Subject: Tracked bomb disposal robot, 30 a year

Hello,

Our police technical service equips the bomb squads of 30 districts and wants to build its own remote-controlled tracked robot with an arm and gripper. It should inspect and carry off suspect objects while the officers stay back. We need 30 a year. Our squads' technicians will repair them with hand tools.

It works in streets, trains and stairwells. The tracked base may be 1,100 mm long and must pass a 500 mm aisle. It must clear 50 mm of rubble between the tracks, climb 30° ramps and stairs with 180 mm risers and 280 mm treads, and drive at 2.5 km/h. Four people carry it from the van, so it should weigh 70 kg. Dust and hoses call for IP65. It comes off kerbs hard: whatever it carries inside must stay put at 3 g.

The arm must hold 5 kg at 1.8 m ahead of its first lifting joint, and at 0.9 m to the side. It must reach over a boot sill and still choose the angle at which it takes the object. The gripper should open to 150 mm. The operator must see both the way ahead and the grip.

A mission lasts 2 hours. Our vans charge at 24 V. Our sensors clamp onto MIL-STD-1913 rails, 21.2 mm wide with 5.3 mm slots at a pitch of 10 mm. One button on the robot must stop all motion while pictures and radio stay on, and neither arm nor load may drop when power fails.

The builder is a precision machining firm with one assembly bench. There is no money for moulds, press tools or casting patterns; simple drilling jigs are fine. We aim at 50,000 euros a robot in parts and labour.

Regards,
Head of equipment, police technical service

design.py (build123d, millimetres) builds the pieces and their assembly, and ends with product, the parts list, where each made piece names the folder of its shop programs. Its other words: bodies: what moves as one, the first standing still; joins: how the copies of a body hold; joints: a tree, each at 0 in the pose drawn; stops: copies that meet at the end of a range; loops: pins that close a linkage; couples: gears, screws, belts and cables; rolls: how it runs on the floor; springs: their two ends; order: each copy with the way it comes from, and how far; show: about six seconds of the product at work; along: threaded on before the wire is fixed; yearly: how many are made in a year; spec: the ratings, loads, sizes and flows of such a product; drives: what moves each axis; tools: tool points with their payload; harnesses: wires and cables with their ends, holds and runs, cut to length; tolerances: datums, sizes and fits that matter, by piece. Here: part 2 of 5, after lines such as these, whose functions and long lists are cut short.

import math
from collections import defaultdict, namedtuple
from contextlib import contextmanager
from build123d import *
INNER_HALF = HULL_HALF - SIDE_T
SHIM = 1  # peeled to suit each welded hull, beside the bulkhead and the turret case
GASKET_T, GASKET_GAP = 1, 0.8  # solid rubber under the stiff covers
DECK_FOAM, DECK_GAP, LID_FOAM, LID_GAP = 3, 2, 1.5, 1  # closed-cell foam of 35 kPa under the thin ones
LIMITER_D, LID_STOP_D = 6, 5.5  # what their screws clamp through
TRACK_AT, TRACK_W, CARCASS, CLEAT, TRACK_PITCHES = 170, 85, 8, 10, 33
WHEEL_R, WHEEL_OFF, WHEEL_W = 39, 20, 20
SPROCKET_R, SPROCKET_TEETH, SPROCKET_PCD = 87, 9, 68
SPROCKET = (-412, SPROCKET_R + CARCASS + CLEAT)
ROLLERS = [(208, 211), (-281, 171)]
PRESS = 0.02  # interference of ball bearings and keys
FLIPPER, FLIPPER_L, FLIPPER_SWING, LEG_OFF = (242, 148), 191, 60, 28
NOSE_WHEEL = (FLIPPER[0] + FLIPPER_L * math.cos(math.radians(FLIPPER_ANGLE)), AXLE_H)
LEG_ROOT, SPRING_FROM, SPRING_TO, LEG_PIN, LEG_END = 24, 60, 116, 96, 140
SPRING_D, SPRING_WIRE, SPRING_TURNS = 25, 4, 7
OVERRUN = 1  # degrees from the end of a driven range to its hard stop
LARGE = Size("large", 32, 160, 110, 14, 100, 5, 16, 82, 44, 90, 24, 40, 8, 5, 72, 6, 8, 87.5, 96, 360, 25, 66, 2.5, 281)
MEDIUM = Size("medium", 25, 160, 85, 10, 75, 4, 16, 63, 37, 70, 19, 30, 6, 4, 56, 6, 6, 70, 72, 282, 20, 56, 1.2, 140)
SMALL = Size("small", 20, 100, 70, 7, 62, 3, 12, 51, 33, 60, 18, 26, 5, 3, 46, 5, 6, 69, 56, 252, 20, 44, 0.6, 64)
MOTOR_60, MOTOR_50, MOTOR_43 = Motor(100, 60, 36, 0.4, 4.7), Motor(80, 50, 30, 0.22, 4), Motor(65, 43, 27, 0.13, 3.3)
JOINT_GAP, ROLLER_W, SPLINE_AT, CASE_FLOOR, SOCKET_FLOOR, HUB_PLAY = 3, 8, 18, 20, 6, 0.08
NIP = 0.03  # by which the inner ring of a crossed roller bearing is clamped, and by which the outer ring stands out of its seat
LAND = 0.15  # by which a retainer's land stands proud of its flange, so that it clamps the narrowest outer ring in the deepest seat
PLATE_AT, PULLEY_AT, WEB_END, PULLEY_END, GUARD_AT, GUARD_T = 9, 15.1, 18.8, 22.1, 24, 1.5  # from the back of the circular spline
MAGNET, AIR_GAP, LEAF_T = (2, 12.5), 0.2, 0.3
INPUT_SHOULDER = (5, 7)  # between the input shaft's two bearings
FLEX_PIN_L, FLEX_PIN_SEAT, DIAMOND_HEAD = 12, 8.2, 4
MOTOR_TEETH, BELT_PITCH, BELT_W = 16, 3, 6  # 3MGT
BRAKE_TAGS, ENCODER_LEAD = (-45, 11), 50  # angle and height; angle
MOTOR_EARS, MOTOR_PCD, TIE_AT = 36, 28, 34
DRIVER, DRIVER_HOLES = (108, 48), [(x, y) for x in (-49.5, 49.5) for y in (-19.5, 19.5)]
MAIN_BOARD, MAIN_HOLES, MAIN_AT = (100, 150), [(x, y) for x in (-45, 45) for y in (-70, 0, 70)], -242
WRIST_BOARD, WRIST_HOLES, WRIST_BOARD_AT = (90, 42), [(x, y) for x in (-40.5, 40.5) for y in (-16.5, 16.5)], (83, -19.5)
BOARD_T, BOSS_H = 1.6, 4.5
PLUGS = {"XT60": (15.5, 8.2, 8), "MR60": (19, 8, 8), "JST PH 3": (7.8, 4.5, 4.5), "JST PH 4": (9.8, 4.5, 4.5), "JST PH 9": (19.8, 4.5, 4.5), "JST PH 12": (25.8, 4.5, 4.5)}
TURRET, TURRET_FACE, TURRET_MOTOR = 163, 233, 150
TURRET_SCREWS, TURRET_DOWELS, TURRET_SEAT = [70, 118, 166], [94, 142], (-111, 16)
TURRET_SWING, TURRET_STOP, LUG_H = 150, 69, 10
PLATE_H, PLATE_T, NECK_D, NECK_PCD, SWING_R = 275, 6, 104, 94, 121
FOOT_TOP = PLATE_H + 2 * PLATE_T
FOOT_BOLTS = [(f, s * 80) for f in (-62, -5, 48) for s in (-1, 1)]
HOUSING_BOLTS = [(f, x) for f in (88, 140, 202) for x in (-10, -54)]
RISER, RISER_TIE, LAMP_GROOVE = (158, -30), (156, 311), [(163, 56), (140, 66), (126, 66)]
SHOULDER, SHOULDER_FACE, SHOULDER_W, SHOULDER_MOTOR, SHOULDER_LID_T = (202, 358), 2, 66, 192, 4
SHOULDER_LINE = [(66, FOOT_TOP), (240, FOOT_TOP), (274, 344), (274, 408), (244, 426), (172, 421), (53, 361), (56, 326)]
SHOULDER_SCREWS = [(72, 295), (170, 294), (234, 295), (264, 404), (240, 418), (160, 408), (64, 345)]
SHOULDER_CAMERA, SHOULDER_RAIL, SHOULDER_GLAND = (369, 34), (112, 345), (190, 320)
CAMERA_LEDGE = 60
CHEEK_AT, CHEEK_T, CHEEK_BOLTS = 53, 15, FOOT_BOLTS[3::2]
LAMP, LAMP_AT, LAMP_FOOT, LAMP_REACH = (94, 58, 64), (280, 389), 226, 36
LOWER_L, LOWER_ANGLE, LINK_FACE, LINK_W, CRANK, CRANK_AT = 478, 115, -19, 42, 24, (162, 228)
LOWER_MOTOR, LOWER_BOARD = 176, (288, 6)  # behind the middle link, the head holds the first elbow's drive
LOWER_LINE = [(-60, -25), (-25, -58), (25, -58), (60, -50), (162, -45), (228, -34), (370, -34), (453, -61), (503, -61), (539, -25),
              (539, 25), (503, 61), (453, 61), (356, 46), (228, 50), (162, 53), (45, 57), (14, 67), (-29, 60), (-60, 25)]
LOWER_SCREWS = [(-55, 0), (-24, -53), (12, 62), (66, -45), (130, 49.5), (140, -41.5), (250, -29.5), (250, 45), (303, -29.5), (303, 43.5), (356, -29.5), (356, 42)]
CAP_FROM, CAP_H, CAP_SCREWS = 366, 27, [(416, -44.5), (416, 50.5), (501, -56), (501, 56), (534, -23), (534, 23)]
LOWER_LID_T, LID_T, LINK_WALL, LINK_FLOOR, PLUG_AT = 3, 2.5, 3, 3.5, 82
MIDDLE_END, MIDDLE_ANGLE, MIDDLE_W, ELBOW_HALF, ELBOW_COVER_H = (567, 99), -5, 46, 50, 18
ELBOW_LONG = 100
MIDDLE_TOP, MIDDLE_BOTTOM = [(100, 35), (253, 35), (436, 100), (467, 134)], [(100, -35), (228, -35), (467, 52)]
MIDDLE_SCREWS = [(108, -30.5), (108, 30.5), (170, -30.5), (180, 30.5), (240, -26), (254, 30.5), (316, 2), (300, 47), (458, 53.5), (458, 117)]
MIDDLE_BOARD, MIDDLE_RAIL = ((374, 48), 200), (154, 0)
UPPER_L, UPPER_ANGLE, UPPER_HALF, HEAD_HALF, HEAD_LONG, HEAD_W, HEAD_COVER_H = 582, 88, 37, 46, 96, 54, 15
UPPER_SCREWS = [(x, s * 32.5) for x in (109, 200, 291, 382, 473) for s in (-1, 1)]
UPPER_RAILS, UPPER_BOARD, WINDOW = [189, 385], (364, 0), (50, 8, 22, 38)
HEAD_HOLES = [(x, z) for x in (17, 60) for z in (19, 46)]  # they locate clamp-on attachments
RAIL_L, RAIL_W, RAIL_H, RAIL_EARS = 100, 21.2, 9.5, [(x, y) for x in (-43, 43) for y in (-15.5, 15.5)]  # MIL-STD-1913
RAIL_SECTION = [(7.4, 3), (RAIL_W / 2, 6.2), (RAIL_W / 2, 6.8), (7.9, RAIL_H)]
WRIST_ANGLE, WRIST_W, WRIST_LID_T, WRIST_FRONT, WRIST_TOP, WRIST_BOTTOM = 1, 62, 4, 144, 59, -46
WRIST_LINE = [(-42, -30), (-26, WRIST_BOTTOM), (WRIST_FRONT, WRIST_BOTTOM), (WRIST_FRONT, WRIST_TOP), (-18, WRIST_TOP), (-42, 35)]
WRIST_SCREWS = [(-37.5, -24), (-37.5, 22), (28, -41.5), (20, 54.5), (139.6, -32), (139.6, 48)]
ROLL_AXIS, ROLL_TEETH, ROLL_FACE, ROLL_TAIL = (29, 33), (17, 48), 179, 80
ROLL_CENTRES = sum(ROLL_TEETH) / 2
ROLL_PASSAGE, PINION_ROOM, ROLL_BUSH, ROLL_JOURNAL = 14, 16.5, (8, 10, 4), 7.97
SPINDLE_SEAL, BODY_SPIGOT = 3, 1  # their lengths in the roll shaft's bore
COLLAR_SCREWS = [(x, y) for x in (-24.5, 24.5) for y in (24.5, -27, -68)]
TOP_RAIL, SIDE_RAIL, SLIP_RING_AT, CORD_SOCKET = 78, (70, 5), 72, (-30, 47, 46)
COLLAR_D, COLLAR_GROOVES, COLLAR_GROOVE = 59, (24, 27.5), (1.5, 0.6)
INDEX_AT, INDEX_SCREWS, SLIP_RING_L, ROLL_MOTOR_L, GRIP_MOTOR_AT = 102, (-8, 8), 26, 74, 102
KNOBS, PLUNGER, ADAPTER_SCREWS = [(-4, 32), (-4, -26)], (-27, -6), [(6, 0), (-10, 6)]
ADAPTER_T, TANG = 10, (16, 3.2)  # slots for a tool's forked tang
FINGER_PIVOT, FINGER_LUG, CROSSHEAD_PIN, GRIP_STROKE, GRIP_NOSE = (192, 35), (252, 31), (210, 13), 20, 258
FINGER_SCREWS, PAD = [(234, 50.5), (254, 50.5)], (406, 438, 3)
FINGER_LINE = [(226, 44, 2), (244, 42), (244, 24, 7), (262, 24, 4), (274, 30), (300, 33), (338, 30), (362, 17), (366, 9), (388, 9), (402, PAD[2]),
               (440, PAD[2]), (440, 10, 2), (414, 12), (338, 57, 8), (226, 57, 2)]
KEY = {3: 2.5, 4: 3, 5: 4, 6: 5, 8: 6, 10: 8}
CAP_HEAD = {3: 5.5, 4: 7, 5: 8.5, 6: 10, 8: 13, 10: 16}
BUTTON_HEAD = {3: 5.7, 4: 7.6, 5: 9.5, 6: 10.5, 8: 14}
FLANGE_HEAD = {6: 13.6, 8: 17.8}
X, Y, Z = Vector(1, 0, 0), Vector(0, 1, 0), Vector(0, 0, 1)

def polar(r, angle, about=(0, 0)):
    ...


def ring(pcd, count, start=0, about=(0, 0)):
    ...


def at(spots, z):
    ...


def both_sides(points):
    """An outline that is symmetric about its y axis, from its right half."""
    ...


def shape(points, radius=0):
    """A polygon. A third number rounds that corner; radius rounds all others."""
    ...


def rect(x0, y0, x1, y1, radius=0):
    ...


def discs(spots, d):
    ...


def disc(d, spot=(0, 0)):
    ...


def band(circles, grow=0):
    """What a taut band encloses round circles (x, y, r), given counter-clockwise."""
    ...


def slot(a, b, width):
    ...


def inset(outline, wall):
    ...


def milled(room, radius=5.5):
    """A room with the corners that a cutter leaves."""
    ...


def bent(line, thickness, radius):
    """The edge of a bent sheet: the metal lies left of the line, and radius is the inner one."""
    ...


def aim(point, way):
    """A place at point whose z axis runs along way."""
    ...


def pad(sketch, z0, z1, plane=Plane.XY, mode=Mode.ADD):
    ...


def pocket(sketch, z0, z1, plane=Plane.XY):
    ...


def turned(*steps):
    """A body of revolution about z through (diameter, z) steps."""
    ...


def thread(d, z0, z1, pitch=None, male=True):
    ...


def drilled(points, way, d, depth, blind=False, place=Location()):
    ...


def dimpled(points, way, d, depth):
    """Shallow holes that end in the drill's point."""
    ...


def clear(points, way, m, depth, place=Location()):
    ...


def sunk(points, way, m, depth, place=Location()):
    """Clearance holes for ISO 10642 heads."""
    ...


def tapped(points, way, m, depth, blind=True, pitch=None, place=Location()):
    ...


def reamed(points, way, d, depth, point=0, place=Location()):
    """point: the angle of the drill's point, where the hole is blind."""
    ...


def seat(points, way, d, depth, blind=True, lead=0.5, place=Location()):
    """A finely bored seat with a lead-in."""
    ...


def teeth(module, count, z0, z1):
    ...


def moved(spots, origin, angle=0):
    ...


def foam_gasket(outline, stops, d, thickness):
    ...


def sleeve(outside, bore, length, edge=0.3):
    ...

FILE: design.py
def make_preload_nut():
    with BuildPart() as part:
        turned((20, 0), (30, 0, 0.5), (30, 9, 1), (20, 9))
        pocket(discs(ring(32, 6), 6), 0, 9)
        thread(20, 9, 0, 1, male=False)
    return part.part


def make_nose_yoke():
    back = LEG_END - FLIPPER_L
    with BuildPart() as part:
        pad(inset(inset(disc(36) + rect(back, -13, 0, 13), -9), 9), -WHEEL_OFF, WHEEL_OFF)
        pad(rect(back, -13, back + 10, 13), -41, 41)
        pocket(disc(24), -WHEEL_OFF, WHEEL_OFF)
        for s in (-1, 1):
            seat([(0, 0, s * WHEEL_OFF)], Z * -s, 28 - PRESS, 8)
        sunk([(back + 10, 0, s * LEG_OFF) for s in (-1, 1)], -X, 6, 10)
    return part.part


# ======================================================================== Joint pieces

def back(size):
    """z of the circular spline's back."""
    return SPLINE_AT + size.width


def tube_d(size):
    return size.shaft - 6


def pulley_r(count):
    return BELT_PITCH * count / (2 * math.pi) - 0.38


def cup_end(size):
    return back(size) - size.length


def link_bolts(size):
    return ring(size.link_pcd, size.link_n, 90 + 180 / size.link_n)


def link_dowels(size):
    return ring(size.link_pcd, 2, 90)


def retainer_screws(size):
    count = 16 if size is LARGE else 8
    return ring(size.bore + 23, count, 180 / count)


def spline_screws(size):
    return ring(size.pcd, size.count, 180 / size.count)


def flex_screws(size):
    return ring(size.flex_pcd, 8, 22.5)


def flex_dowels(size):
    return ring(size.flex_pcd + size.pin, 2)


def guard_posts(size):
    return [polar(size.spline / 2 - 3.5, angle) for angle in (90, 180 - 360 / size.count, 270)]


def brake_screws(size):
    return ring((size.brake + size.shaft) / 2 + 4, 3)


def encoder_screws(size):
    return ring(tube_d(size) + 20, 2, 90)


def encoder_lead(size):
    return polar(tube_d(size) / 2 + 10, ENCODER_LEAD)


def motor_ears(size):
    return [(size.reach, s * MOTOR_EARS) for s in (-1, 1)]


def gear_seats(size, motor, place=Location()):
    """What a housing has for one joint: seats of bearing and gear, the motor's well, and their threads."""
    plane = Plane(place)
    pocket(disc(size.cup + 3), 0, CASE_FLOOR, plane)
    pocket(disc(size.bore + 11), 0, ROLLER_W + 3, plane)
    pocket(disc(motor.d + 1.5, (size.reach, 0)), back(size) + PLATE_AT - motor.length - 1, CASE_FLOOR, plane)
    seat([(0, 0, 0)], Z, size.bore + 16 - PRESS / 2, ROLLER_W - NIP, place=place)
    seat([(0, 0, CASE_FLOOR)], -Z, size.spline, CASE_FLOOR - SPLINE_AT, lead=0, place=place)
    tapped(at(retainer_screws(size), 0), Z, 3, 7, place=place)
    tapped(at(spline_screws(size), SPLINE_AT), -Z, size.m, SPLINE_AT - ROLLER_W + NIP, blind=False, place=place)
    tapped(at(motor_ears(size), back(size) + PLATE_AT), -Z, 4, 10, place=place)


def socket_top(size):
    return size.end - JOINT_GAP + SOCKET_FLOOR


def hub_socket(size, place=Location()):
    """Where a link sits on a joint's hub."""
    depth = size.end - JOINT_GAP
    seat([(0, 0, 0)], Z, size.bore + HUB_PLAY, depth, place=place)
    pocket(disc(size.shaft + 6), depth, socket_top(size), Plane(place))
    clear(at(link_bolts(size), depth), Z, size.link_m, SOCKET_FLOOR, place=place)
    reamed(at(link_dowels(size), depth), Z, 5, SOCKET_FLOOR, place=place)


def output_hub(size):
    floor = size.end + cup_end(size)
    with BuildPart() as part:
        turned((tube_d(size) + 2, -size.end, 1), (size.bore, -size.end, 0.8), (size.bore, ROLLER_W), (size.bore + 5, ROLLER_W), (size.bore + 5, ROLLER_W + 2),
               (size.cup + 2, ROLLER_W + 2, 0.5), (size.cup + 2, cup_end(size)), (tube_d(size) + 2, cup_end(size), 0.5))
        tapped(at(link_bolts(size), -size.end), Z, size.link_m, floor, blind=False)
        tapped(at(flex_screws(size), -size.end), Z, size.flex_m, floor, blind=False)
        reamed(at(flex_dowels(size), -size.end), Z, size.pin, floor)
        reamed(at(link_dowels(size), -size.end), Z, 5, floor)
    return part.part


def bearing_retainer(size):
    """Its land bears on the outer ring first; the screws then spring the rim down onto the housing."""
    with BuildPart() as part:
        turned((size.bore + 5.6, -2.5), (size.bore + 31, -2.5), (size.bore + 31, -LAND), (size.bore + 16, -LAND), (size.bore + 15, 0), (size.bore + 7.5, 0),
               (size.bore + 7.5, -1.8), (size.bore + 5.6, -1.8))
        sunk(at(retainer_screws(size), -2.5), Z, 3, 2.5 - LAND)
    return part.part


def seal_ring(size):
    """It is made long, and faced to suit at assembly: NIP longer than the gap between its own bearing and link, with which it stays matched."""
    return sleeve(size.bore + 5, size.bore + 0.1, JOINT_GAP + NIP)


def cable_tube(size):
    d, foot, flange, end = tube_d(size), cup_end(size) + 4, size.flex_pcd + CAP_HEAD[size.flex_m] + 2, back(size) + GUARD_AT - 1
    with BuildPart() as part:
        turned((d - 2, foot - 7, 0.8), (d + 1.95, foot - 7, 0.5), (d + 1.95, foot), (flange, foot), (flange, foot + 3), (d, foot + 3), (d, end, 0.3), (d - 2, end, 0.3))
        clear(at(flex_screws(size), foot), Z, size.flex_m, 3)
    return part.part


def input_carrier(size):
    bore, boss, (low, high) = size.shaft + 7 - PRESS, size.shaft + 11, INPUT_SHOULDER
    with BuildPart() as part:
        turned((bore, -0.8, 0.3), (size.cup + 1.95, -0.8, 0.3), (size.cup + 1.95, 0), (size.spline, 0), (size.spline, 4, 0.3), (boss, 4), (boss, 11, 0.3),
               (bore, 11, 0.3), (bore, high), (bore - 2, high), (bore - 2, low), (bore, low))
        pocket(disc(size.brake + 0.4) - disc(boss), MAGNET[0], 4)
        clear(at(spline_screws(size), 4), -Z, size.m, 4)
        reamed(at(guard_posts(size), 4), -Z, 4, 4)
        sunk(at(brake_screws(size), -0.8), Z, 3, MAGNET[0] + 0.8)
    return part.part


def input_spacer(size):
    """Leads the press force from inner ring to inner ring. It is faced to the width of the carrier's shoulder, which centres its rim until the shaft is in."""
    d, (low, high) = size.shaft, INPUT_SHOULDER
    with BuildPart() as part:
        turned((d + 0.1, low, 0.2), (d + 2.2, low), (d + 4.4, low + 0.4), (d + 4.4, high - 0.4), (d + 2.2, high), (d + 0.1, high, 0.2))
    return part.part


def belt_guard(size):
    """It stands on the input carrier, so the encoder keeps its place when the motor is slid."""
    with BuildPart() as part:
        pad(band([(*p, 3.9) for p in guard_posts(size)[:2]] + [(*polar(size.spline / 4, 215), 6), (*guard_posts(size)[2], 3.9), (size.reach - 3, 0, 14)]), 0, GUARD_T)
        pocket(disc(tube_d(size) + 11) + disc(6, encoder_lead(size)) + [slot((TIE_AT - 2, s * 5), (TIE_AT + 2, s * 5), 3) for s in (-1, 1)], 0, GUARD_T)
        reamed(at(guard_posts(size), GUARD_T), -Z, 4.5, GUARD_T)
        clear(at(encoder_screws(size), GUARD_T), -Z, 3, GUARD_T)
    return part.part


def make_guard_post():
    top = GUARD_AT + GUARD_T - 0.2
    with BuildPart() as part:
        turned((0, 0.3), (4.03, 0.3, 0.3), (4.03, 4), (6, 4), (6, GUARD_AT), (4.47, GUARD_AT), (4.47, top, 0.2), (0, top))
        tapped([(0, 0, top)], -Z, 3, 7)
    return part.part


def loom_bush(size):
    """Centres the encoder head on the guard, and keeps the loom off the mouth of the turning tube."""
    d, seat_at = tube_d(size), GUARD_AT + GUARD_T
    with BuildPart() as part:
        turned((d - 3, GUARD_AT - 0.7, 0.3), (d + 10.8, GUARD_AT - 0.7, 0.2), (d + 10.8, seat_at), (d + 29, seat_at), (d + 29, seat_at + 1, 0.4), (d - 3, seat_at + 1, 2.2))
        clear(at(encoder_screws(size), seat_at + 1), -Z, 3, 1)
        drilled(at([encoder_lead(size)], seat_at + 1), -Z, 6, 1)
    return part.part


def make_output_hub_large():
    return output_hub(LARGE)


def make_output_hub_medium():
    return output_hub(MEDIUM)


def make_output_hub_small():
    return output_hub(SMALL)


def make_bearing_retainer_large():
    return bearing_retainer(LARGE)


def make_bearing_retainer_medium():
    return bearing_retainer(MEDIUM)


def make_bearing_retainer_small():
    return bearing_retainer(SMALL)


def make_seal_ring_large():
    return seal_ring(LARGE)


def make_seal_ring_medium():
    return seal_ring(MEDIUM)


def make_seal_ring_small():
    return seal_ring(SMALL)


def make_cable_tube_large():
    return cable_tube(LARGE)


def make_cable_tube_medium():
    return cable_tube(MEDIUM)


def make_cable_tube_small():
    return cable_tube(SMALL)


def make_input_carrier_large():
    return input_carrier(LARGE)


def make_input_carrier_medium():
    return input_carrier(MEDIUM)


def make_input_carrier_small():
    return input_carrier(SMALL)


def make_input_spacer_25():
    return input_spacer(LARGE)


def make_input_spacer_20():
    return input_spacer(MEDIUM)


def make_belt_guard_large():
    return belt_guard(LARGE)


def make_belt_guard_medium():
    return belt_guard(MEDIUM)


def make_belt_guard_small():
    return belt_guard(SMALL)


def make_loom_bush_19():
    return loom_bush(LARGE)


def make_loom_bush_14():
    return loom_bush(MEDIUM)


GROOVE_W, GROOVE_IN = 2, 0.2  # 3MGT, 1.2 deep


def shaft_flat(size):
    return rect(size.shaft / 2 - 0.8, -6, size.shaft / 2 + 1, 6)


def input_pulley(size):
    tip, d = pulley_r(size.teeth), size.shaft
    with BuildPart() as part:
        turned((d - 5, -17, 0.3), (d, -17, 0.5), (d, -15.3), (d - 1, -15.3), (d - 1, -14), (d, -14), (d, 11), (d + 2, 11), (d + 2, PULLEY_AT),
               (2 * tip, PULLEY_AT), (2 * tip, PULLEY_END), (2 * tip - 7, PULLEY_END), (2 * tip - 7, WEB_END), (d - 5, WEB_END, 0.3))
        groove = slot((tip - GROOVE_IN, 0), (tip + 2, 0), GROOVE_W)
        pocket(Sketch() + [Rot(0, 0, 360 * k / size.teeth) * groove for k in range(size.teeth)], PULLEY_AT, PULLEY_END)
        pocket(shaft_flat(size), -17, 0)
        tapped(at(brake_screws(size), WEB_END), -Z, 3, WEB_END - PULLEY_AT, blind=False)
    return part.part


def make_input_pulley_large():
    return input_pulley(LARGE)


def make_input_pulley_medium():
    return input_pulley(MEDIUM)


def make_input_pulley_small():
    return input_pulley(SMALL)


def make_motor_plate():
    with BuildPart() as part:
        pad(band([(0, -MOTOR_EARS, 5.5), (0.5, 0, 19), (0, MOTOR_EARS, 5.5), (-0.5, 0, 19)]), 0, 3)
        pocket(disc(14.2) + [slot((-1, s * MOTOR_EARS), (1, s * MOTOR_EARS), 4.5) for s in (-1, 1)], 0, 3)
        sunk(at(ring(MOTOR_PCD, 3, 90), 3), -Z, 3, 3)
    return part.part


def circuit_board(size, holes):
    with BuildPart() as part:
        pad(rect(-size[0] / 2, -size[1] / 2, size[0] / 2, size[1] / 2), 0, BOARD_T)
        drilled(at(holes, 0), Z, 3.2, BOARD_T)
    return part.part


def lead_room(holes):
    """The relief under a board's clipped leads."""
    x, y = holes[-1]
    return rect(-x - 8, 4 - y, x + 8, y - 4, 6.5)


def make_driver_board():
    return circuit_board(DRIVER, DRIVER_HOLES)


def make_main_board():
    return circuit_board(MAIN_BOARD, MAIN_HOLES)


def make_wrist_board():
    return circuit_board(WRIST_BOARD, WRIST_HOLES)


# ======================================================================== Turret and shoulder

def make_turret_case():
    half, ears, (rear, front) = INNER_HALF - SHIM, moved(motor_ears(LARGE), (0, 0), TURRET_MOTOR), TURRET_SEAT
    with BuildPart() as part:
        pad(shape([(rear, -half), (front, -half), (64, -40), (64, 40), (front, half), (rear, half)], 3), 0, CASE_FLOOR)
        pad(discs(ears, 11), CASE_FLOOR, back(LARGE) + PLATE_AT)
        pocket(shape([(-103, -72), (-36, -72), (-68, -13), (-103, -13)], 9), 0, CASE_FLOOR)
        gear_seats(LARGE, MOTOR_50, Rot(0, 0, TURRET_MOTOR))
        tapped([(-TURRET_STOP, 0, 0)], Z, 10, CASE_FLOOR, blind=False)
        for s in (-1, 1):
            tapped([(f - TURRET, s * half, CASE_FLOOR / 2) for f in TURRET_SCREWS], Y * -s, 6, 14)
            reamed([(f - TURRET, s * half, CASE_FLOOR / 2) for f in TURRET_DOWELS], Y * -s, 6, 12, point=118)
    return part.part


def make_turret_neck():  # its lug meets a screw head on the case just past each end of the swing
    top, floor, rim = PLATE_H - TURRET_FACE - JOINT_GAP, LARGE.end - JOINT_GAP, 2 * TURRET_STOP
    lug = TURRET_STOP * math.sin(math.radians(TURRET_SWING + OVERRUN)) - CAP_HEAD[10] / 2
    with BuildPart() as part:
        turned((LARGE.bore + HUB_PLAY, 0, 0.5), (rim, 0, 0.5), (rim, LUG_H, 0.5), (NECK_D, LUG_H), (NECK_D, top, 1.5), (84, top, 0.5), (84, socket_top(LARGE)),
               (26, socket_top(LARGE), 2), (26, floor), (LARGE.bore + HUB_PLAY, floor))
        pocket(disc(rim + 2) - inset(inset(disc(NECK_D + 1) + rect(0, -lug, rim, lug), -8.5), 8.5), 0, LUG_H)
        clear(at(link_bolts(LARGE), socket_top(LARGE)), -Z, LARGE.link_m, SOCKET_FLOOR)
        reamed(at(link_dowels(LARGE), socket_top(LARGE)), -Z, 5, SOCKET_FLOOR)
        tapped(at(ring(NECK_PCD, 8, 22.5), top), -Z, 5, 12)
        reamed(at(ring(NECK_PCD, 2), top), -Z, 5, 7, point=140)
    return part.part


def from_turret(spots):
    return [(f - TURRET, x) for f, x in spots]


def make_turret_plate():
    with BuildPart() as part:
        pad(shape([(-108, -94), (66, -94), (96, -62), (96, 62), (66, 94), (-108, 94)]) & disc(2 * SWING_R), 0, PLATE_T)
        pocket(disc(76) + rect(-92, -60, -60, 60, 8) + rect(60, -50, 88, 50, 8), 0, PLATE_T)
        sunk(at(ring(NECK_PCD, 8, 22.5), PLATE_T), -Z, 5, PLATE_T)
        reamed(at(ring(NECK_PCD, 2), PLATE_T), -Z, 5, PLATE_T)
        tapped(at(FOOT_BOLTS, PLATE_T), -Z, 6, PLATE_T, blind=False)
    return part.part


def make_shoulder_foot():
    with BuildPart() as part:
        pad(shape([(-97, -68), (-72, -88), (60, -88), (97, -68), (97, 68), (60, 88), (-72, 88), (-97, 68)], 4), 0, PLATE_T)
        way = from_turret([RISER] + LAMP_GROOVE)
        pocket(disc(18, way[0]) + slot(*way[2:], 6.5), 0, PLATE_T)
        pocket(slot(*way[:2], 5.5) + slot(*way[1:3], 5.5), 0, 3.5)  # for the left lamp's lead
        clear(at(FOOT_BOLTS, PLATE_T), -Z, 6, PLATE_T)
        sunk(at(from_turret(HOUSING_BOLTS), 0), Z, 6, PLATE_T)
    return part.part


def shoulder_room():
    return disc(114, SHOULDER) + shape([(78, 298), (164, 298), (180, 306), (186, 400), (150, 402), (78, 368)]) - discs(SHOULDER_SCREWS, 11)


def shoulder_mouth():
    """The room with a ledge that takes the camera's lead round the pulley."""
    return milled(shoulder_room() + (disc(2 * CAMERA_LEDGE + 6, SHOULDER) & rect(SHOULDER[0], SHOULDER[1] - 57.5, 260.5, SHOULDER[1] + 4)))


def make_shoulder_gasket():
    return foam_gasket(shape(SHOULDER_LINE, 3) - shoulder_mouth(), SHOULDER_SCREWS, 7, LID_FOAM)


def make_shoulder_housing():
    front, (eye_h, eye_z), room = SHOULDER_LINE[2][0], SHOULDER_CAMERA, shoulder_room()
    ears = moved(motor_ears(LARGE), SHOULDER, SHOULDER_MOTOR)
    with BuildPart() as part:
        pad(shape(SHOULDER_LINE, 3), 0, SHOULDER_W - LID_GAP)
        pad(discs(SHOULDER_SCREWS, 7), SHOULDER_W - LID_GAP, SHOULDER_W)
        pocket(shoulder_mouth(), back(LARGE) + PLATE_AT, SHOULDER_W)
        pocket(milled(room - [slot(p, polar(12, SHOULDER_MOTOR + s * 90, p), 10) for p, s in zip(ears, (-1, 1))]), CASE_FLOOR, SHOULDER_W)
        gear_seats(LARGE, MOTOR_60, Pos(*SHOULDER) * Rot(0, 0, SHOULDER_MOTOR))
        for z in (eye_z - 18, eye_z, eye_z + 18):
            pocket(slot((416, z), (432, z), 6.5) + slot((296, z), (318, z), 6.5), 249, front, Plane.YZ)
            drilled([(front, 399, z)], -X, 6, 3, blind=True)
        pocket(disc(30.4, SHOULDER_CAMERA), front - 12, front, Plane.YZ)
        drilled([(front - 12, eye_h, eye_z + 9)], -X, 10, 8)
        tapped([(front, eye_h + s * 19, eye_z) for s in (-1, 1)], -X, 3, 7)
        tapped(at(SHOULDER_SCREWS, SHOULDER_W), -Z, 4, 10)
        tapped([(f, FOOT_TOP, SHOULDER_FACE - x) for f, x in HOUSING_BOLTS], Y, 6, 9.5)
        drilled([(RISER[0], FOOT_TOP, SHOULDER_FACE - RISER[1])], Y, 16, 16)
    return part.part

def make_shoulder_lid():
    with BuildPart() as part:
        pad(shape(SHOULDER_LINE, 3), 0, SHOULDER_LID_T)
        sunk(at(SHOULDER_SCREWS, SHOULDER_LID_T), -Z, 4, SHOULDER_LID_T)
        tapped(at(moved(RAIL_EARS, SHOULDER_RAIL), SHOULDER_LID_T), -Z, 3, SHOULDER_LID_T, blind=False)
        tapped(at(ring(20, 2, 90, (LAMP_FOOT, LAMP_AT[1])), SHOULDER_LID_T), -Z, 4, SHOULDER_LID_T, blind=False)
        tapped(at([SHOULDER_GLAND], SHOULDER_LID_T), -Z, 8, SHOULDER_LID_T, blind=False)
    return part.part


def make_shoulder_cheek():
    """Guards the lower link and carries the left lamp. The shoulder turns in its crossed roller bearing alone."""
    with BuildPart() as part:
        pad(shape([(146, FOOT_TOP), (260, FOOT_TOP), (266, 296), (266, 404), (250, 432), (214, 432), (146, 336)], 4), 0, CHEEK_T)
        pocket(shape([(151, 300), (261, 300), (261, 403), (247, 427), (217, 427), (151, 334)], 6), 3, CHEEK_T)
        pad(slot(*ring(20, 2, 90, (LAMP_FOOT, LAMP_AT[1])), 10), 3, CHEEK_T)
        tapped(at(ring(20, 2, 90, (LAMP_FOOT, LAMP_AT[1])), 0), Z, 4, 8)
        pad(rect(150, FOOT_TOP, 222, FOOT_TOP + 8), -20, 0)
        clear([(TURRET + f, FOOT_TOP, CHEEK_AT + CHEEK_T - x) for f, x in CHEEK_BOLTS], Y, 6, 8)
    return part.part


LAMP_BRACKET_LINE = [(-12, 0), (20, 0), (20, LAMP_REACH - 3), (LAMP_AT[0] - LAMP_FOOT + 14, LAMP_REACH - 3)]


def make_lamp_bracket():
    with BuildPart() as part:
        pad(bent(LAMP_BRACKET_LINE, 3, 4), -21, 21)
        clear([(0, 0, -10), (0, 0, 10)], Y, 4, 3)
        clear([(LAMP_AT[0] - LAMP_FOOT, LAMP_REACH - 3, 0)], Y, 6, 3)
    return part.part


# ======================================================================== Links

def crank_line(z, start=-80, end=540):
    return [(start, z + CRANK), (CRANK_AT[0], z + CRANK), (CRANK_AT[1], z), (end, z)]


FIRST_ELBOW = Pos(LOWER_L, 0) * Rot(0, 0, LOWER_MOTOR)
HEAD_VENT = aim((Vector(LOWER_LINE[10]) + Vector(LOWER_LINE[11])) / 2 + Z * 26, (1, 1, 0))


def lower_room():
    return inset(shape(LOWER_LINE), LINK_WALL) - discs(LOWER_SCREWS + CAP_SCREWS, 9)


def plug_place():
    (x0, y0), (x1, y1) = LOWER_LINE[16], LOWER_LINE[15]
    return aim((PLUG_AT, y0 + (y1 - y0) * (PLUG_AT - x0) / (x1 - x0), CRANK + LINK_W / 2 + 1), (y0 - y1, x1 - x0, 0))


def make_lower_link():
    top = CRANK + LINK_W
    crank = [(*p, 8) if p[0] in CRANK_AT else p for p in crank_line(0) + crank_line(LINK_W)[::-1]]
    ears = moved(motor_ears(LARGE), (LOWER_L, 0), LOWER_MOTOR)
    room, feet = lower_room() - [slot(p, (p[0], 2 * p[1]), 10) for p in ears], moved(DRIVER_HOLES, LOWER_BOARD)
    floors = [(-80, 540, CRANK + socket_top(LARGE)), (50, 540, CRANK + LINK_FLOOR), (192, 540, CASE_FLOOR), (CRANK_AT[1], 380, LINK_FLOOR + BOSS_H),
              (feet[0][0] + 4, feet[2][0] - 4, LINK_FLOOR)]
    with BuildPart() as part:
        pad(shape(LOWER_LINE, 12), 0, top)
        pad(shape(crank), -80, 80, Plane.XZ, Mode.INTERSECT)
        for x0, x1, z in floors:
            pocket(milled(room & rect(x0, -80, x1, 80), 6.5), z, top)
        pocket(milled(lower_room() & rect(CAP_FROM, -80, 430, 80), 6.5), back(LARGE) + PLATE_AT, top)
        pocket(Pos(*LOWER_BOARD) * lead_room(DRIVER_HOLES), LINK_FLOOR + 1, top)
        hub_socket(LARGE, Pos(0, 0, CRANK))
        gear_seats(LARGE, MOTOR_60, FIRST_ELBOW)
        tapped(at(feet, LINK_FLOOR + BOSS_H), -Z, 3, 5.2)
        tapped([(x, y, top if x < CRANK_AT[0] else LINK_W) for x, y in LOWER_SCREWS], -Z, 3, 8)
        tapped(at(CAP_SCREWS, LINK_W), -Z, 4, 12)
        tapped([(0, 0, 0.3)], -Z, 10, LINK_WALL + 0.5, blind=False, pitch=1, place=HEAD_VENT)
        drilled([(0, 0, 0)], -Z, 20, LINK_WALL + 0.5, place=plug_place())
    return part.part


LOWER_LID_LINE = crank_line(LINK_W, -70, CAP_FROM)


def lower_lid_outline():
    return shape(LOWER_LINE, 12) & rect(-80, -80, CAP_FROM - 0.3, 80)


def make_lower_lid():
    top = CRANK + LINK_W + LOWER_LID_T
    with BuildPart() as part:
        pad(bent(LOWER_LID_LINE, LOWER_LID_T, 5), -80, 80, Plane.XZ)
        pad(lower_lid_outline(), 0, top, mode=Mode.INTERSECT)
        sunk([(x, y, top if x < CRANK_AT[0] else top - CRANK) for x, y in LOWER_SCREWS], -Z, 3, LOWER_LID_T)
    return part.part


def make_head_cap():
    with BuildPart() as part:
        pad(shape(LOWER_LINE, 12) & rect(CAP_FROM, -80, 540, 80), 0, CAP_H)
        chamfer(part.edges().group_by(Axis.Z)[-1], 1.5)
        pocket(milled(lower_room() & rect(CAP_FROM + LINK_WALL, -80, 540, 80), 6.5), 0, CAP_H - 2.5)
        clear(at(CAP_SCREWS, CAP_H), -Z, 4, CAP_H)
    return part.part


def case_outline(half, long):
    corner = half * math.tan(math.pi / 8)
    return shape([(-half, -corner), (-corner, -half), (long - 22, -half), (long, 15 - half), (long, half - 15), (long - 22, half), (-corner, half), (-half, corner)], 4)


def case_screws(half, long):
    return [polar(half - 1.3, s * 112.5) for s in (-1, 1)] + [polar(half - 1.3, s * 157.5) for s in (-1, 1)] + [(long - 6, s * (half - 19)) for s in (-1, 1)]


def case_room(half, long, ledges=None):
    """ledges: the size of the joint whose motor plate they carry."""
    side = MOTOR_EARS + 6.5
    room = disc(2 * half - 12) + shape([(0, 6 - half), (30, -side), (long - 21, -side), (long - 4, 18 - half), (long - 4, half - 18), (long - 21, side), (30, side), (0, half - 6)])
    room -= discs(case_screws(half, long)[4:], 10)
    if ledges:
        room -= [slot(p, (p[0], 2 * p[1]), 10) for p in motor_ears(ledges)] + [rect(ledges.reach, s * (MOTOR_EARS - 5), long, s * half) for s in (-1, 1)]
    return milled(room, 4.5)


def ribbed_cover(half, long, height):
    with BuildPart() as part:
        pad(case_outline(half, long), 0, height)
        chamfer(part.edges().group_by(Axis.Z)[-1], 1.5)
        hook = inset(inset(slot((16 - half, 28), (27 - half, 16), 4) + slot((27 - half, 16), (long - 34, 16), 4), -3.2), 3.2)
        pad(hook + slot((6 - half, -2), (long - 34, -2), 4) + slot((-14, -20), (long - 14, -20), 4), height, height + 2)
        pocket(case_room(half, long), 0, height - 2.5)
        clear(at(case_screws(half, long), height), -Z, 4, height)
    return part.part


def case_gasket(half, long):
    with BuildPart() as part:
        pad(case_outline(half, long) - case_room(half, long), 0, GASKET_T)
        clear(at(case_screws(half, long), GASKET_T), -Z, 4, GASKET_T)
    return part.part


def make_elbow_cover():
    return ribbed_cover(ELBOW_HALF, ELBOW_LONG, ELBOW_COVER_H)


def make_head_cover():
    return ribbed_cover(HEAD_HALF, HEAD_LONG, HEAD_COVER_H)


def make_elbow_gasket():
    return case_gasket(ELBOW_HALF, ELBOW_LONG)


def make_head_gasket():
    return case_gasket(HEAD_HALF, HEAD_LONG)


ELBOWS = [Location(), Pos(*MIDDLE_END) * Rot(0, 0, 180)]
ELBOW_VENT = aim((*polar(ELBOW_HALF, 45, MIDDLE_END), 33), (1, 1, 0))


def middle_outline():
    beam = shape([(90, -35)] + MIDDLE_BOTTOM + [(490, 52), (490, 134)] + MIDDLE_TOP[::-1] + [(90, 35)])
    return inset(inset(beam + [place * case_outline(ELBOW_HALF, ELBOW_LONG) for place in ELBOWS], -11), 11)


def middle_span(margin):
    return rect(ELBOW_LONG - margin, -80, MIDDLE_END[0] - ELBOW_LONG + margin, 180)


def middle_room():
    necks = [place * rect(ELBOW_LONG - 12, -24, ELBOW_LONG + 20, 24) for place in ELBOWS]
    return inset(middle_outline(), LINK_WALL) & (middle_span(-3) + necks)


def make_middle_gasket():
    return foam_gasket((middle_outline() & middle_span(16.7)) - milled(middle_room() - discs(MIDDLE_SCREWS, 9)), MIDDLE_SCREWS, LID_STOP_D, LID_FOAM)


def make_middle_link():
    floor, room, board = MIDDLE_W - LINK_FLOOR, middle_room(), Pos(*MIDDLE_BOARD[0]) * Rot(0, 0, MIDDLE_BOARD[1])
    with BuildPart() as part:
        pad(middle_outline(), 0, MIDDLE_W)
        pocket(middle_span(17), 0, LID_T + LID_GAP)
        pad(discs(MIDDLE_SCREWS, LID_STOP_D), LID_T, LID_T + LID_GAP)
        pocket(milled(room - discs(MIDDLE_SCREWS, 9)), 0, floor - BOSS_H)
        ledges = [board * rect(x - 4, -40, x + 4, 40) for x, _ in DRIVER_HOLES[::2]]
        for bay in (room - discs(MIDDLE_SCREWS, 9) - ledges).faces():
            pocket(milled(bay), 0, floor)
        pocket(board * lead_room(DRIVER_HOLES), floor - BOSS_H, floor)
        tapped(at(DRIVER_HOLES, floor - BOSS_H), Z, 3, 5.2, place=board)
        pocket(case_room(ELBOW_HALF, ELBOW_LONG), socket_top(LARGE), MIDDLE_W)
        pocket(milled(rect(30, -42, 80, 42) - disc(LARGE.bore + 10)), LINK_FLOOR, MIDDLE_W)
        hub_socket(LARGE)
        pocket(ELBOWS[1] * case_room(ELBOW_HALF, ELBOW_LONG), back(MEDIUM) + PLATE_AT, MIDDLE_W)
        pocket(ELBOWS[1] * case_room(ELBOW_HALF, ELBOW_LONG, ledges=MEDIUM), CASE_FLOOR, MIDDLE_W)
        gear_seats(MEDIUM, MOTOR_50, ELBOWS[1])
        for place in ELBOWS:
            tapped(at(case_screws(ELBOW_HALF, ELBOW_LONG), MIDDLE_W), -Z, 4, 8, place=place)
        tapped([(0, 0, 0.3)], -Z, 10, 8, blind=False, pitch=1, place=ELBOW_VENT)
        tapped(at(MIDDLE_SCREWS, LID_T), Z, 3, 7)
        tapped(at(moved(RAIL_EARS, MIDDLE_RAIL), MIDDLE_W), -Z, 3, LINK_FLOOR, blind=False)
    return part.part


def make_middle_lid():
    with BuildPart() as part:
        pad(middle_outline() & middle_span(16.7), 0, LID_T)
        sunk(at(MIDDLE_SCREWS, 0), Z, 3, LID_T)
    return part.part


HEADS = [Location(), Pos(UPPER_L, 0) * Rot(0, 0, 180)]


def upper_room():
    return rect(HEAD_LONG + 4, LINK_WALL - UPPER_HALF, UPPER_L - HEAD_LONG - 4, UPPER_HALF - 4) - discs(UPPER_SCREWS, 9)


def upper_lid_outline():
    return rect(HEAD_LONG + 0.3, -UPPER_HALF, UPPER_L - HEAD_LONG - 0.3, UPPER_HALF, 1)


def make_upper_gasket():
    return foam_gasket(upper_lid_outline() - milled(upper_room()), UPPER_SCREWS, LID_STOP_D, LID_FOAM)


def make_upper_link():
    cutter, beyond, low, high = WINDOW
    outline = inset(inset(rect(0, -UPPER_HALF, UPPER_L, UPPER_HALF) + [place * case_outline(HEAD_HALF, HEAD_LONG + 12) for place in HEADS], -11), 11)
    room = upper_room()
    ledges = [Pos(*UPPER_BOARD) * rect(x - 4, -40, x + 4, 40) for x, _ in DRIVER_HOLES[::2]]
    with BuildPart() as part:
        pad(outline, 0, HEAD_W)
        pocket(rect(HEAD_LONG, -60, UPPER_L - HEAD_LONG, 60), LINK_W - LID_GAP, HEAD_W)
        pad(discs(UPPER_SCREWS, LID_STOP_D), LINK_W - LID_GAP, LINK_W)
        pocket(milled(room), LINK_FLOOR + BOSS_H, LINK_W)
        for bay in (room - ledges).faces().filter_by(lambda face: face.area > 100):
            pocket(milled(bay), LINK_FLOOR, LINK_W)
        pocket(Pos(*UPPER_BOARD) * lead_room(DRIVER_HOLES), LINK_FLOOR, LINK_W)
        pocket(case_room(HEAD_HALF, HEAD_LONG), socket_top(MEDIUM), HEAD_W)
        pocket(milled(shape([(24, -39), (74, -39), (84, -30), (84, 30), (74, 39), (24, 39)]) - disc(MEDIUM.bore + 12)), LINK_FLOOR, HEAD_W)
        hub_socket(MEDIUM)
        pocket(HEADS[1] * case_room(HEAD_HALF, HEAD_LONG), back(SMALL) + PLATE_AT, HEAD_W)
        pocket(HEADS[1] * case_room(HEAD_HALF, HEAD_LONG, ledges=SMALL), CASE_FLOOR, HEAD_W)
        gear_seats(SMALL, MOTOR_43, HEADS[1])
        for place in HEADS:
            pocket(place * disc(cutter, (HEAD_LONG + 4 + beyond, 0)), low, high)
            tapped(at(case_screws(HEAD_HALF, HEAD_LONG), HEAD_W), -Z, 4, 11, place=place)
        tapped(at(moved(DRIVER_HOLES, UPPER_BOARD), LINK_FLOOR + BOSS_H), -Z, 3, 5.2)
        tapped(at(UPPER_SCREWS, LINK_W), -Z, 3, 7)
        dimpled([(end, HEAD_HALF, z) for x, z in HEAD_HOLES for end in (x, UPPER_L - x)], -Y, 3.5, 1.5)
        tapped([(centre + x, UPPER_HALF, LINK_W / 2 + y) for centre in UPPER_RAILS for x, y in RAIL_EARS], -Y, 3, 4, blind=False)
        tapped([(0, 0, 0.3)], -Z, 10, 8, blind=False, pitch=1, place=FOOT_VENT)
    return part.part


FOOT_VENT = aim((*polar(HEAD_HALF, 135), 34), (-1, 1, 0))


def make_upper_lid():
    with BuildPart() as part:
        pad(upper_lid_outline(), 0, LID_T)
        sunk(at(UPPER_SCREWS, LID_T), -Z, 3, LID_T)
    return part.part


def make_accessory_rail():
    base = rect(-RAIL_L / 2, -RAIL_W / 2, RAIL_L / 2, RAIL_W / 2) + [slot(a, b, 10) for a, b in (RAIL_EARS[:2], RAIL_EARS[2:])]
    with BuildPart() as part:
        pad(inset(inset(base, -1.8), 1.8), 0, 3)
        pad(shape(both_sides(RAIL_SECTION)), -RAIL_L / 2, RAIL_L / 2, Plane.YZ)
        pocket(Sketch() + [rect(x - 2.65, -12, x + 2.65, 12) for x in range(-40, 41, 10)], RAIL_H - 3, RAIL_H)
        clear(at(RAIL_EARS, 3), -Z, 3, 3)
    return part.part


# ======================================================================== Wrist and gripper

ROLL = Plane(origin=(0, *ROLL_AXIS), x_dir=-Z, z_dir=X).location  # z along the roll axis, y up
WRIST_RAIL = Plane(origin=(TOP_RAIL, WRIST_TOP, ROLL_AXIS[1]), x_dir=X, z_dir=Y).location
SOCKET_WAY = Vector(-1, 1, 0).normalized()


def wrist_room():
    return (inset(shape(WRIST_LINE), 4) & rect(-60, -60, WRIST_FRONT - 9, 70)) - discs(WRIST_SCREWS, 9)


def wrist_lid_outline():
    return shape(WRIST_LINE) & rect(-60, -60, WRIST_FRONT - 0.3, 70)


def make_wrist_gasket():
    return foam_gasket(wrist_lid_outline() - milled(wrist_room(), 6.5), WRIST_SCREWS, LID_STOP_D, LID_FOAM)


def make_wrist_housing():
    room = wrist_room()
    feet = moved(WRIST_HOLES, WRIST_BOARD_AT)
    with BuildPart() as part:
        pad(shape(WRIST_LINE), 0, WRIST_W - LID_GAP)
        pad(discs(WRIST_SCREWS, LID_STOP_D), WRIST_W - LID_GAP, WRIST_W)
        pocket(milled(room, 6.5), socket_top(SMALL), WRIST_W)
        pocket(milled(room & rect(35, -60, 150, 70), 6.5), LINK_FLOOR + BOSS_H, WRIST_W)
        pocket(rect(feet[0][0] + 4, WRIST_BOTTOM + 4, feet[2][0] - 4, WRIST_TOP - 4, 6.5), LINK_FLOOR, WRIST_W)
        pocket(Pos(*WRIST_BOARD_AT) * lead_room(WRIST_HOLES), LINK_FLOOR, WRIST_W)
        hub_socket(SMALL)
        pocket(disc(49), WRIST_FRONT - ROLL_PASSAGE, WRIST_FRONT, Plane(ROLL))
        seat([(0, 0, WRIST_FRONT)], -Z, 52 - PRESS, 7, place=ROLL)
        drilled([(0, -ROLL_CENTRES, WRIST_FRONT)], -Z, 9, 9, place=ROLL)
        sunk(at(ring(17, 2, 0, (0, -ROLL_CENTRES)), WRIST_FRONT), -Z, 3, 9, place=ROLL)
        tapped(at(COLLAR_SCREWS, WRIST_FRONT), -Z, 3, 6, place=ROLL)
        tapped(at(RAIL_EARS, 0), -Z, 3, 5, place=WRIST_RAIL)
        sunk([(SLIP_RING_AT - 4, WRIST_TOP, ROLL_AXIS[1] + s * 10) for s in (-1, 1)], -Y, 3, 4)
        sunk([(INDEX_AT + x, WRIST_TOP, ROLL_AXIS[1]) for x in INDEX_SCREWS], -Y, 3, 4)
        tapped([CORD_SOCKET], -SOCKET_WAY, 12, 4.5, blind=False, pitch=1)
        tapped(at(feet, LINK_FLOOR + BOSS_H), -Z, 3, 5.2)
        tapped(at(WRIST_SCREWS, WRIST_W), -Z, 3, 7)
    return part.part


def make_wrist_lid():
    with BuildPart() as part:
        pad(wrist_lid_outline(), 0, WRIST_LID_T)
        sunk(at(WRIST_SCREWS, WRIST_LID_T), -Z, 3, WRIST_LID_T)
        tapped(at(moved(RAIL_EARS, SIDE_RAIL), WRIST_LID_T), -Z, 3, WRIST_LID_T, blind=False)
        tapped(at(ADAPTER_SCREWS, WRIST_LID_T), -Z, 4, WRIST_LID_T, blind=False)
    return part.part


def make_tool_adapter():
    """A tool's forked tang slides in from behind: the plunger catches it, and the knobs clamp its prongs on the lid."""
    outline = discs(KNOBS, 36) + disc(22, PLUNGER) + rect(-20, KNOBS[1][1], 12, KNOBS[0][1])
    (wide, thick), (_, high), (_, low) = TANG, *KNOBS
    with BuildPart() as part:
        pad(inset(inset(outline, -4), 4), 0, ADAPTER_T)
        pocket(rect(-50, low - wide / 2, 30, high + wide / 2) - rect(-18, low + wide / 2, 40, high - wide / 2, 3), 0, thick)
        tapped(at(KNOBS + [PLUNGER], ADAPTER_T), -Z, 6, ADAPTER_T - thick, blind=False)
        sunk(at(ADAPTER_SCREWS, ADAPTER_T), -Z, 4, ADAPTER_T)
    return part.part


def make_roll_collar():
    """A pull on the gripper goes through the pinned gear and the front bearing onto the shoulder behind the seal."""
    half, pinion, (wide, deep) = (WRIST_W + WRIST_LID_T) / 2, (0, -ROLL_CENTRES), COLLAR_GROOVE
    with BuildPart() as part:
        pad(rect(-half, WRIST_BOTTOM - ROLL_AXIS[0], half, WRIST_TOP - ROLL_AXIS[0], 3), 0, 11)
        pad(inset(inset(disc(COLLAR_D) + slot((0, -20), (0, -58), 30), -5.5), 5.5), 11, 22)
        pad(disc(COLLAR_D), 22, 34)
        for z in COLLAR_GROOVES:
            pocket(disc(COLLAR_D + 2) - disc(COLLAR_D - 2 * deep), z, z + wide)
        pocket(disc(49), 0, 34)
        pocket(disc(53), 0, 18)
        pocket(disc(22, pinion), 0, 11)
        pocket(slot((0, 0), pinion, 17), 0, PINION_ROOM)
        seat(at([pinion], PINION_ROOM), Z, *ROLL_BUSH[1:], lead=0.3)
        seat([(0, 0, 18)], Z, 52 - PRESS, 8, lead=0)
        seat([(0, 0, 34)], -Z, 54, 4)
        clear(at(COLLAR_SCREWS, 11), -Z, 3, 11)
    return part.part


BODY_SCREWS = ring(41, 4, 45)
CAMERA_LEAD = (15.7, 0)


def make_roll_shaft():
    with BuildPart() as part:
        turned((35, ROLL_TAIL, 0.5), (39.6, ROLL_TAIL, 0.5), (39.6, 130), (40, 131), (40, 170), (43, 170), (43, 171),
               (48, 171, 0.5), (48, ROLL_FACE, 0.5), (12, ROLL_FACE, 0.3), (12, 171), (35, 171))
        tapped(at(BODY_SCREWS, ROLL_FACE), -Z, 3, 5.2)
        sunk(at(ring(21, 4, 45), ROLL_FACE), -Z, 3, 8)
        drilled(at([CAMERA_LEAD], ROLL_FACE), -Z, 3.4, 8)
        drilled([(0, 20, INDEX_AT)], -Y, 4.1, 3)
        for s in (-1, 1):
            reamed([(0, s * 20, 158)], Y * -s, 3, 3)
    return part.part


def make_roll_gear():
    with BuildPart() as part:
        turned((40.02, 144, 0.3), (43, 144), (43, 145), (ROLL_TEETH[1] + 2, 145), (ROLL_TEETH[1] + 2, 153), (45, 153), (45, 162), (43, 162), (43, 163), (40.02, 163, 0.3))
        teeth(1, ROLL_TEETH[1], 145, 153)
        for s in (-1, 1):
            reamed([(0, s * 22.5, 158)], Y * -s, 3, 3)
    return part.part


def make_roll_pinion():  # its journal runs in a bush in the collar
    end = WRIST_FRONT + PINION_ROOM + ROLL_BUSH[2] - 0.5
    with BuildPart() as part:
        turned((6.03, 144.5, 0.3), (ROLL_TEETH[0] + 2, 144.5), (ROLL_TEETH[0] + 2, 153.5), (14, 153.5), (14, 159.5, 0.3),
               (ROLL_JOURNAL, 159.5, 0.5), (ROLL_JOURNAL, end, 0.3), (6.03, end, 0.3))
        teeth(1, ROLL_TEETH[0], 144.5, 153.5)
        tapped([(7, 0, 156.5)], -X, 3, 4.6, blind=False)
    return part.part


def make_slip_ring_holder():
    top = WRIST_TOP - 4 - ROLL_AXIS[0]
    with BuildPart() as part:
        pad(shape([(-21, -18, 8), (21, -18, 8), (21, top), (-21, top)]) - disc(22.4), -8, 0)
        tapped(at(ring(31, 2), 0), -Z, 3, 8, blind=False)
        tapped([(s * 10, top, -4) for s in (-1, 1)], -Y, 3, 8)
    return part.part


def make_slip_ring_driver():
    with BuildPart() as part:
        turned((8.1, -2, 0.5), (39, -2), (39, 0), (35.06, 0), (35.06, 5, 0.5), (8.1, 5))
    return part.part


def make_gripper_body():
    pivots = [FINGER_PIVOT, (FINGER_PIVOT[0], -FINGER_PIVOT[1])]
    with BuildPart() as part:
        pad(rect(-19, -19, 19, 19, 4), ROLL_FACE, ROLL_FACE + 8, Plane.YZ)
        pad(disc(11.95), ROLL_FACE - BODY_SPIGOT, ROLL_FACE, Plane.YZ)
        pad(slot(*pivots, 18), -10.8, 10.8)
        pad(rect(ROLL_FACE + 8, -11, GRIP_NOSE, 11), -19, 19)
        pocket(rect(201.2, -13, GRIP_NOSE - 14, 13, 5.1), -12, 12, Plane.XZ)
        pocket(rect(ROLL_FACE, -2.2, GRIP_NOSE, 2.2), -19, -14.2)  # for the camera's lead
        pocket(discs([(CROSSHEAD_PIN[0], s * CROSSHEAD_PIN[1]) for s in (-1, 1)], 11), -19, 19)
        reamed(at(pivots, 10.8), -Z, 8, 21.6)
        clear([(ROLL_FACE, *p) for p in BODY_SCREWS], X, 3, 8)
        drilled([(ROLL_FACE - BODY_SPIGOT, 0, 0)], X, 8.5, BODY_SPIGOT + 23)
        reamed([(GRIP_NOSE, 0, 0)], -X, 6, 14)
        tapped([(GRIP_NOSE, 0, 0)], -X, 10, 5.5, pitch=1)
    return part.part


def make_crosshead():
    x, y = CROSSHEAD_PIN
    with BuildPart() as part:
        pad(rect(x - 5.5, -y - 5.5, x + 7, y + 5.5, 4), -7, 7)
        pad(rect(x - 3.5, -6, x + 7, 6), -12.9, 12.9)
        reamed([(x, -y, 7), (x, y, 7)], -Z, 5, 14)
        tapped([(x + 7, 0, 0)], -X, 8, 12.5, blind=False)
    return part.part


def make_finger():
    with BuildPart() as part:
        pad(inset(inset(shape(FINGER_LINE), -4.2), 4.2), -11, 11)
        for s in (-1, 1):
            pocket(rect(230, 10, 264, 40, 5), s * 7, s * 11)
            pocket(shape([(276, 38), (338, 36), (372, 20), (378, 27), (336, 51), (276, 51)], 3.2), s * 8, s * 11)
        reamed(at([FINGER_LUG], 7), -Z, 5, 14)
        tapped(at(FINGER_SCREWS, 11), -Z, 5, 22, blind=False)
    return part.part


def make_finger_pad():
    with BuildPart() as part:
        pad(rect(PAD[0], -10, PAD[1], 10, 2), 0, PAD[2])
    return part.part


def make_finger_lever():
    knee = (212, FINGER_SCREWS[0][1])
    with BuildPart() as part:
        pad(inset(inset(band([(*FINGER_PIVOT, 12), (*knee, 7)]) + slot(knee, FINGER_SCREWS[1], 13), -4), 4), -2, 2)
        reamed(at([FINGER_PIVOT], 2), -Z, 8, 4)
        clear(at(FINGER_SCREWS, 2), -Z, 5, 4)
    return part.part


def make_toggle_link():
    with BuildPart() as part:
        pad(slot(CROSSHEAD_PIN, FINGER_LUG, 11), -1.5, 1.5)
        reamed(at([CROSSHEAD_PIN, FINGER_LUG], 1.5), -Z, 5, 3)
    return part.part


def clevis_pin(d, half, groove, head):
    with BuildPart() as part:
        turned((0, -half - 1.5), (head, -half - 1.5, 0.4), (head, -half), (d - 0.03, -half), (d - 0.03, half), (groove, half), (groove, half + 0.75),
               (d - 0.03, half + 0.75), (d - 0.03, half + 2.2, 0.4), (0, half + 2.2))
    return part.part


def make_finger_pin():
    return clevis_pin(8, 15.1, 6, 14)


def make_toggle_pin():
    return clevis_pin(5, 10.3, 4, 9)


# ======================================================================== Standard parts

def hexagon(flats):
    return shape(ring(flats / math.cos(math.pi / 6), 6))


def socket_screw(m, length, head, key):
    top = head[-1][1]
    with BuildPart() as part:
        turned((0, -length), (m, -length, 0.1 * m), *head, (0, top))
        pocket(hexagon(key), top - 0.4 * m, top)
    return part.part


def make_cap_screw(m, length):
    return socket_screw(m, length, [(m, 0), (CAP_HEAD[m], 0), (CAP_HEAD[m], m, 0.08 * m)], KEY[m])


def make_button_screw(m, length):
    d = BUTTON_HEAD[m]
    return socket_screw(m, length, [(m, 0), (d, 0), (d, 0.1 * m), (0.82 * d, 0.33 * m), (0.5 * d, 0.55 * m)], 0.62 * m)


def make_sunk_screw(m, length):
    return socket_screw(m, length, [(m, -0.62 * m), (2.24 * m, 0)], 0.62 * m)


def make_set_screw(m, length):
    return socket_screw(m, length, [(m, 0)], m / 2)


def make_flange_screw(m, length):
    d, flange = BUTTON_HEAD[m], FLANGE_HEAD[m]
    thread(m, 0, -length)
    return socket_screw(m, length, [(m, 0), (flange, 0), (flange, 0.2 * m), (d, 0.2 * m), (0.6 * d, 0.55 * m)], 0.62 * m)


def make_nut(m, flats, height):
    with BuildPart() as part:
        pad(hexagon(flats) - disc(m), 0, height)
    return part.part


def make_annulus(outside, bore, z0, z1):
    with BuildPart() as part:
        turned((bore, z0), (outside, z0), (outside, z1), (bore, z1))
    return part.part


def race(bore, outside):
    return round(bore + 0.32 * (outside - bore), 1)


def make_inner_ring(bore, outside, width):
    return sleeve(race(bore, outside), bore - 0.01, width)  # the bore at its lower limit, ISO 492


def make_outer_ring(bore, outside, width):
    return sleeve(outside, race(bore, outside) + 0.6, width)


def make_dowel(d, length):
    with BuildPart() as part:
        turned((0, 0), (d + 0.01, 0, 0.3), (d + 0.01, length, 0.3), (0, length))  # m6
    return part.part


def make_diamond_pin(d):
    """Its head bears on two lands along y, and leaves the hole free along x."""
    neck = FLEX_PIN_L - DIAMOND_HEAD
    with BuildPart() as part:
        turned((0, 0), (d + 0.02, 0, 0.3), (d + 0.02, neck), (d - 0.02, neck), (d - 0.02, FLEX_PIN_L, 0.3), (0, FLEX_PIN_L))
        pocket(disc(d + 2) - shape(both_sides([(d / 10, -d / 2), (d / 3, 0), (d / 10, d / 2)])), neck, FLEX_PIN_L)
    return part.part


def make_key(width, height, length):
    with BuildPart() as part:
        pad(slot((0, (width - length) / 2), (0, (length - width) / 2), width), 0, height, Plane.YZ)
    return part.part


def make_cup(d, height):
    """An end cap or plug, with its closed face at z = 0."""
    with BuildPart() as part:
        turned((0, 0), (d, 0, 0.3), (d, height, 0.3), (d - 3, height), (d - 3, 1), (0, 1))
    return part.part


def make_track_spring():
    length = SPRING_TO - SPRING_FROM
    helix = Edge.make_helix(length / SPRING_TURNS, length, SPRING_D / 2)
    with BuildPart() as part:
        add(Solid.sweep((aim(helix @ 0, helix % 0) * disc(SPRING_WIRE)).face(), helix, is_frenet=True))
        pad(disc(2 * SPRING_D), 0.01, length - 0.01, mode=Mode.INTERSECT)  # ground ends
    return part.part


def make_o_ring(bore, cord=1.5):
    with BuildPart() as part:
        Torus((bore + cord) / 2, cord / 2)
    return part.part


def make_clip(groove, outside, thickness, mouth):
    with BuildPart() as part:
        pad(disc(outside) - disc(groove) - rect(0, -mouth / 2, outside, mouth / 2), 0, thickness)
    return part.part


def make_tie_mount():
    with BuildPart() as part:
        pad(rect(-6, -6, 6, 6), 0, 1)
        pad(rect(-4, -2, 4, 2), 1, 4)
        pocket(rect(-2, -2, 2, 2), 1, 2.8)
    return part.part


def make_grommet():
    with BuildPart() as part:
        turned((19, -2.5), (21.4, -2.5), (23, 0), (22, 0), (22, 3), (25, 3), (25, 5), (19, 5, 1))
    return part.part


def make_gland():
    with BuildPart() as part:
        turned((2.6, -4), (8, -4), (8, 0), (10, 0), (10, 11), (7, 13), (2.6, 13))
        for z0, z1 in ((0, 3), (5, 10)):
            pad(hexagon(11) - disc(9), z0, z1)
        thread(8, 0, -4)
    return part.part

def sockets(table, z):
    """The shrouds of a unit's plugs."""
    for kind, (x, y) in table.items():
        long, wide, deep = PLUGS[kind]
        mouth = rect(x - wide / 2, y - long / 2, x + wide / 2, y + long / 2)
        pad(inset(mouth, -1) - mouth, z, z + deep)
        if kind == "XT60":
            pad(discs(ring(7.2, 2, 90, (x, y)), 3.6), z, z + deep)


# ======================================================================== Bought units

TRACK_WHEELS = [(*SPROCKET, SPROCKET_R), (*NOSE_WHEEL, WHEEL_R)] + [(*roller, WHEEL_R) for roller in ROLLERS]


def make_track():
    inside, outside = band(TRACK_WHEELS), band(TRACK_WHEELS, CARCASS + CLEAT)
    cord = band(TRACK_WHEELS, 5).wire()
    start = cord.param_at_point((SPROCKET[0], SPROCKET[1] - SPROCKET_R - 5, 0))

    def row(points, phase):
        """One outline at each pitch; its y runs outward from the cord."""
        faces = []
        for k in range(TRACK_PITCHES):
            along = (start + (k + phase) / TRACK_PITCHES) % 1
            p, t = cord.position_at(along), cord.tangent_at(along)
            t = t if Z.cross(t).dot(p - Vector(0, SPROCKET[1])) > 0 else -t
            faces.append(Plane(origin=p, x_dir=t, z_dir=Z) * shape(both_sides(points)))
        return Sketch() + faces

    bars, knobs = row([(10, 0), (5.5, 13)], 0.5) & outside, row([(7.5, 0), (4, 11)], 0)
    lugs, half = row([(13, -3), (6, -19)], 0.5), TRACK_W / 2
    with BuildPart() as part:
        pad(band(TRACK_WHEELS, CARCASS) - inside + bars, -half, half)
        for s in (-1, 1):
            pad(knobs, s * 17, s * 36)
            pad(lugs, s * 9.5, s * 19)
        pocket(row([(13, -9), (13, 6)], 0), -9, 9)
    return part.part
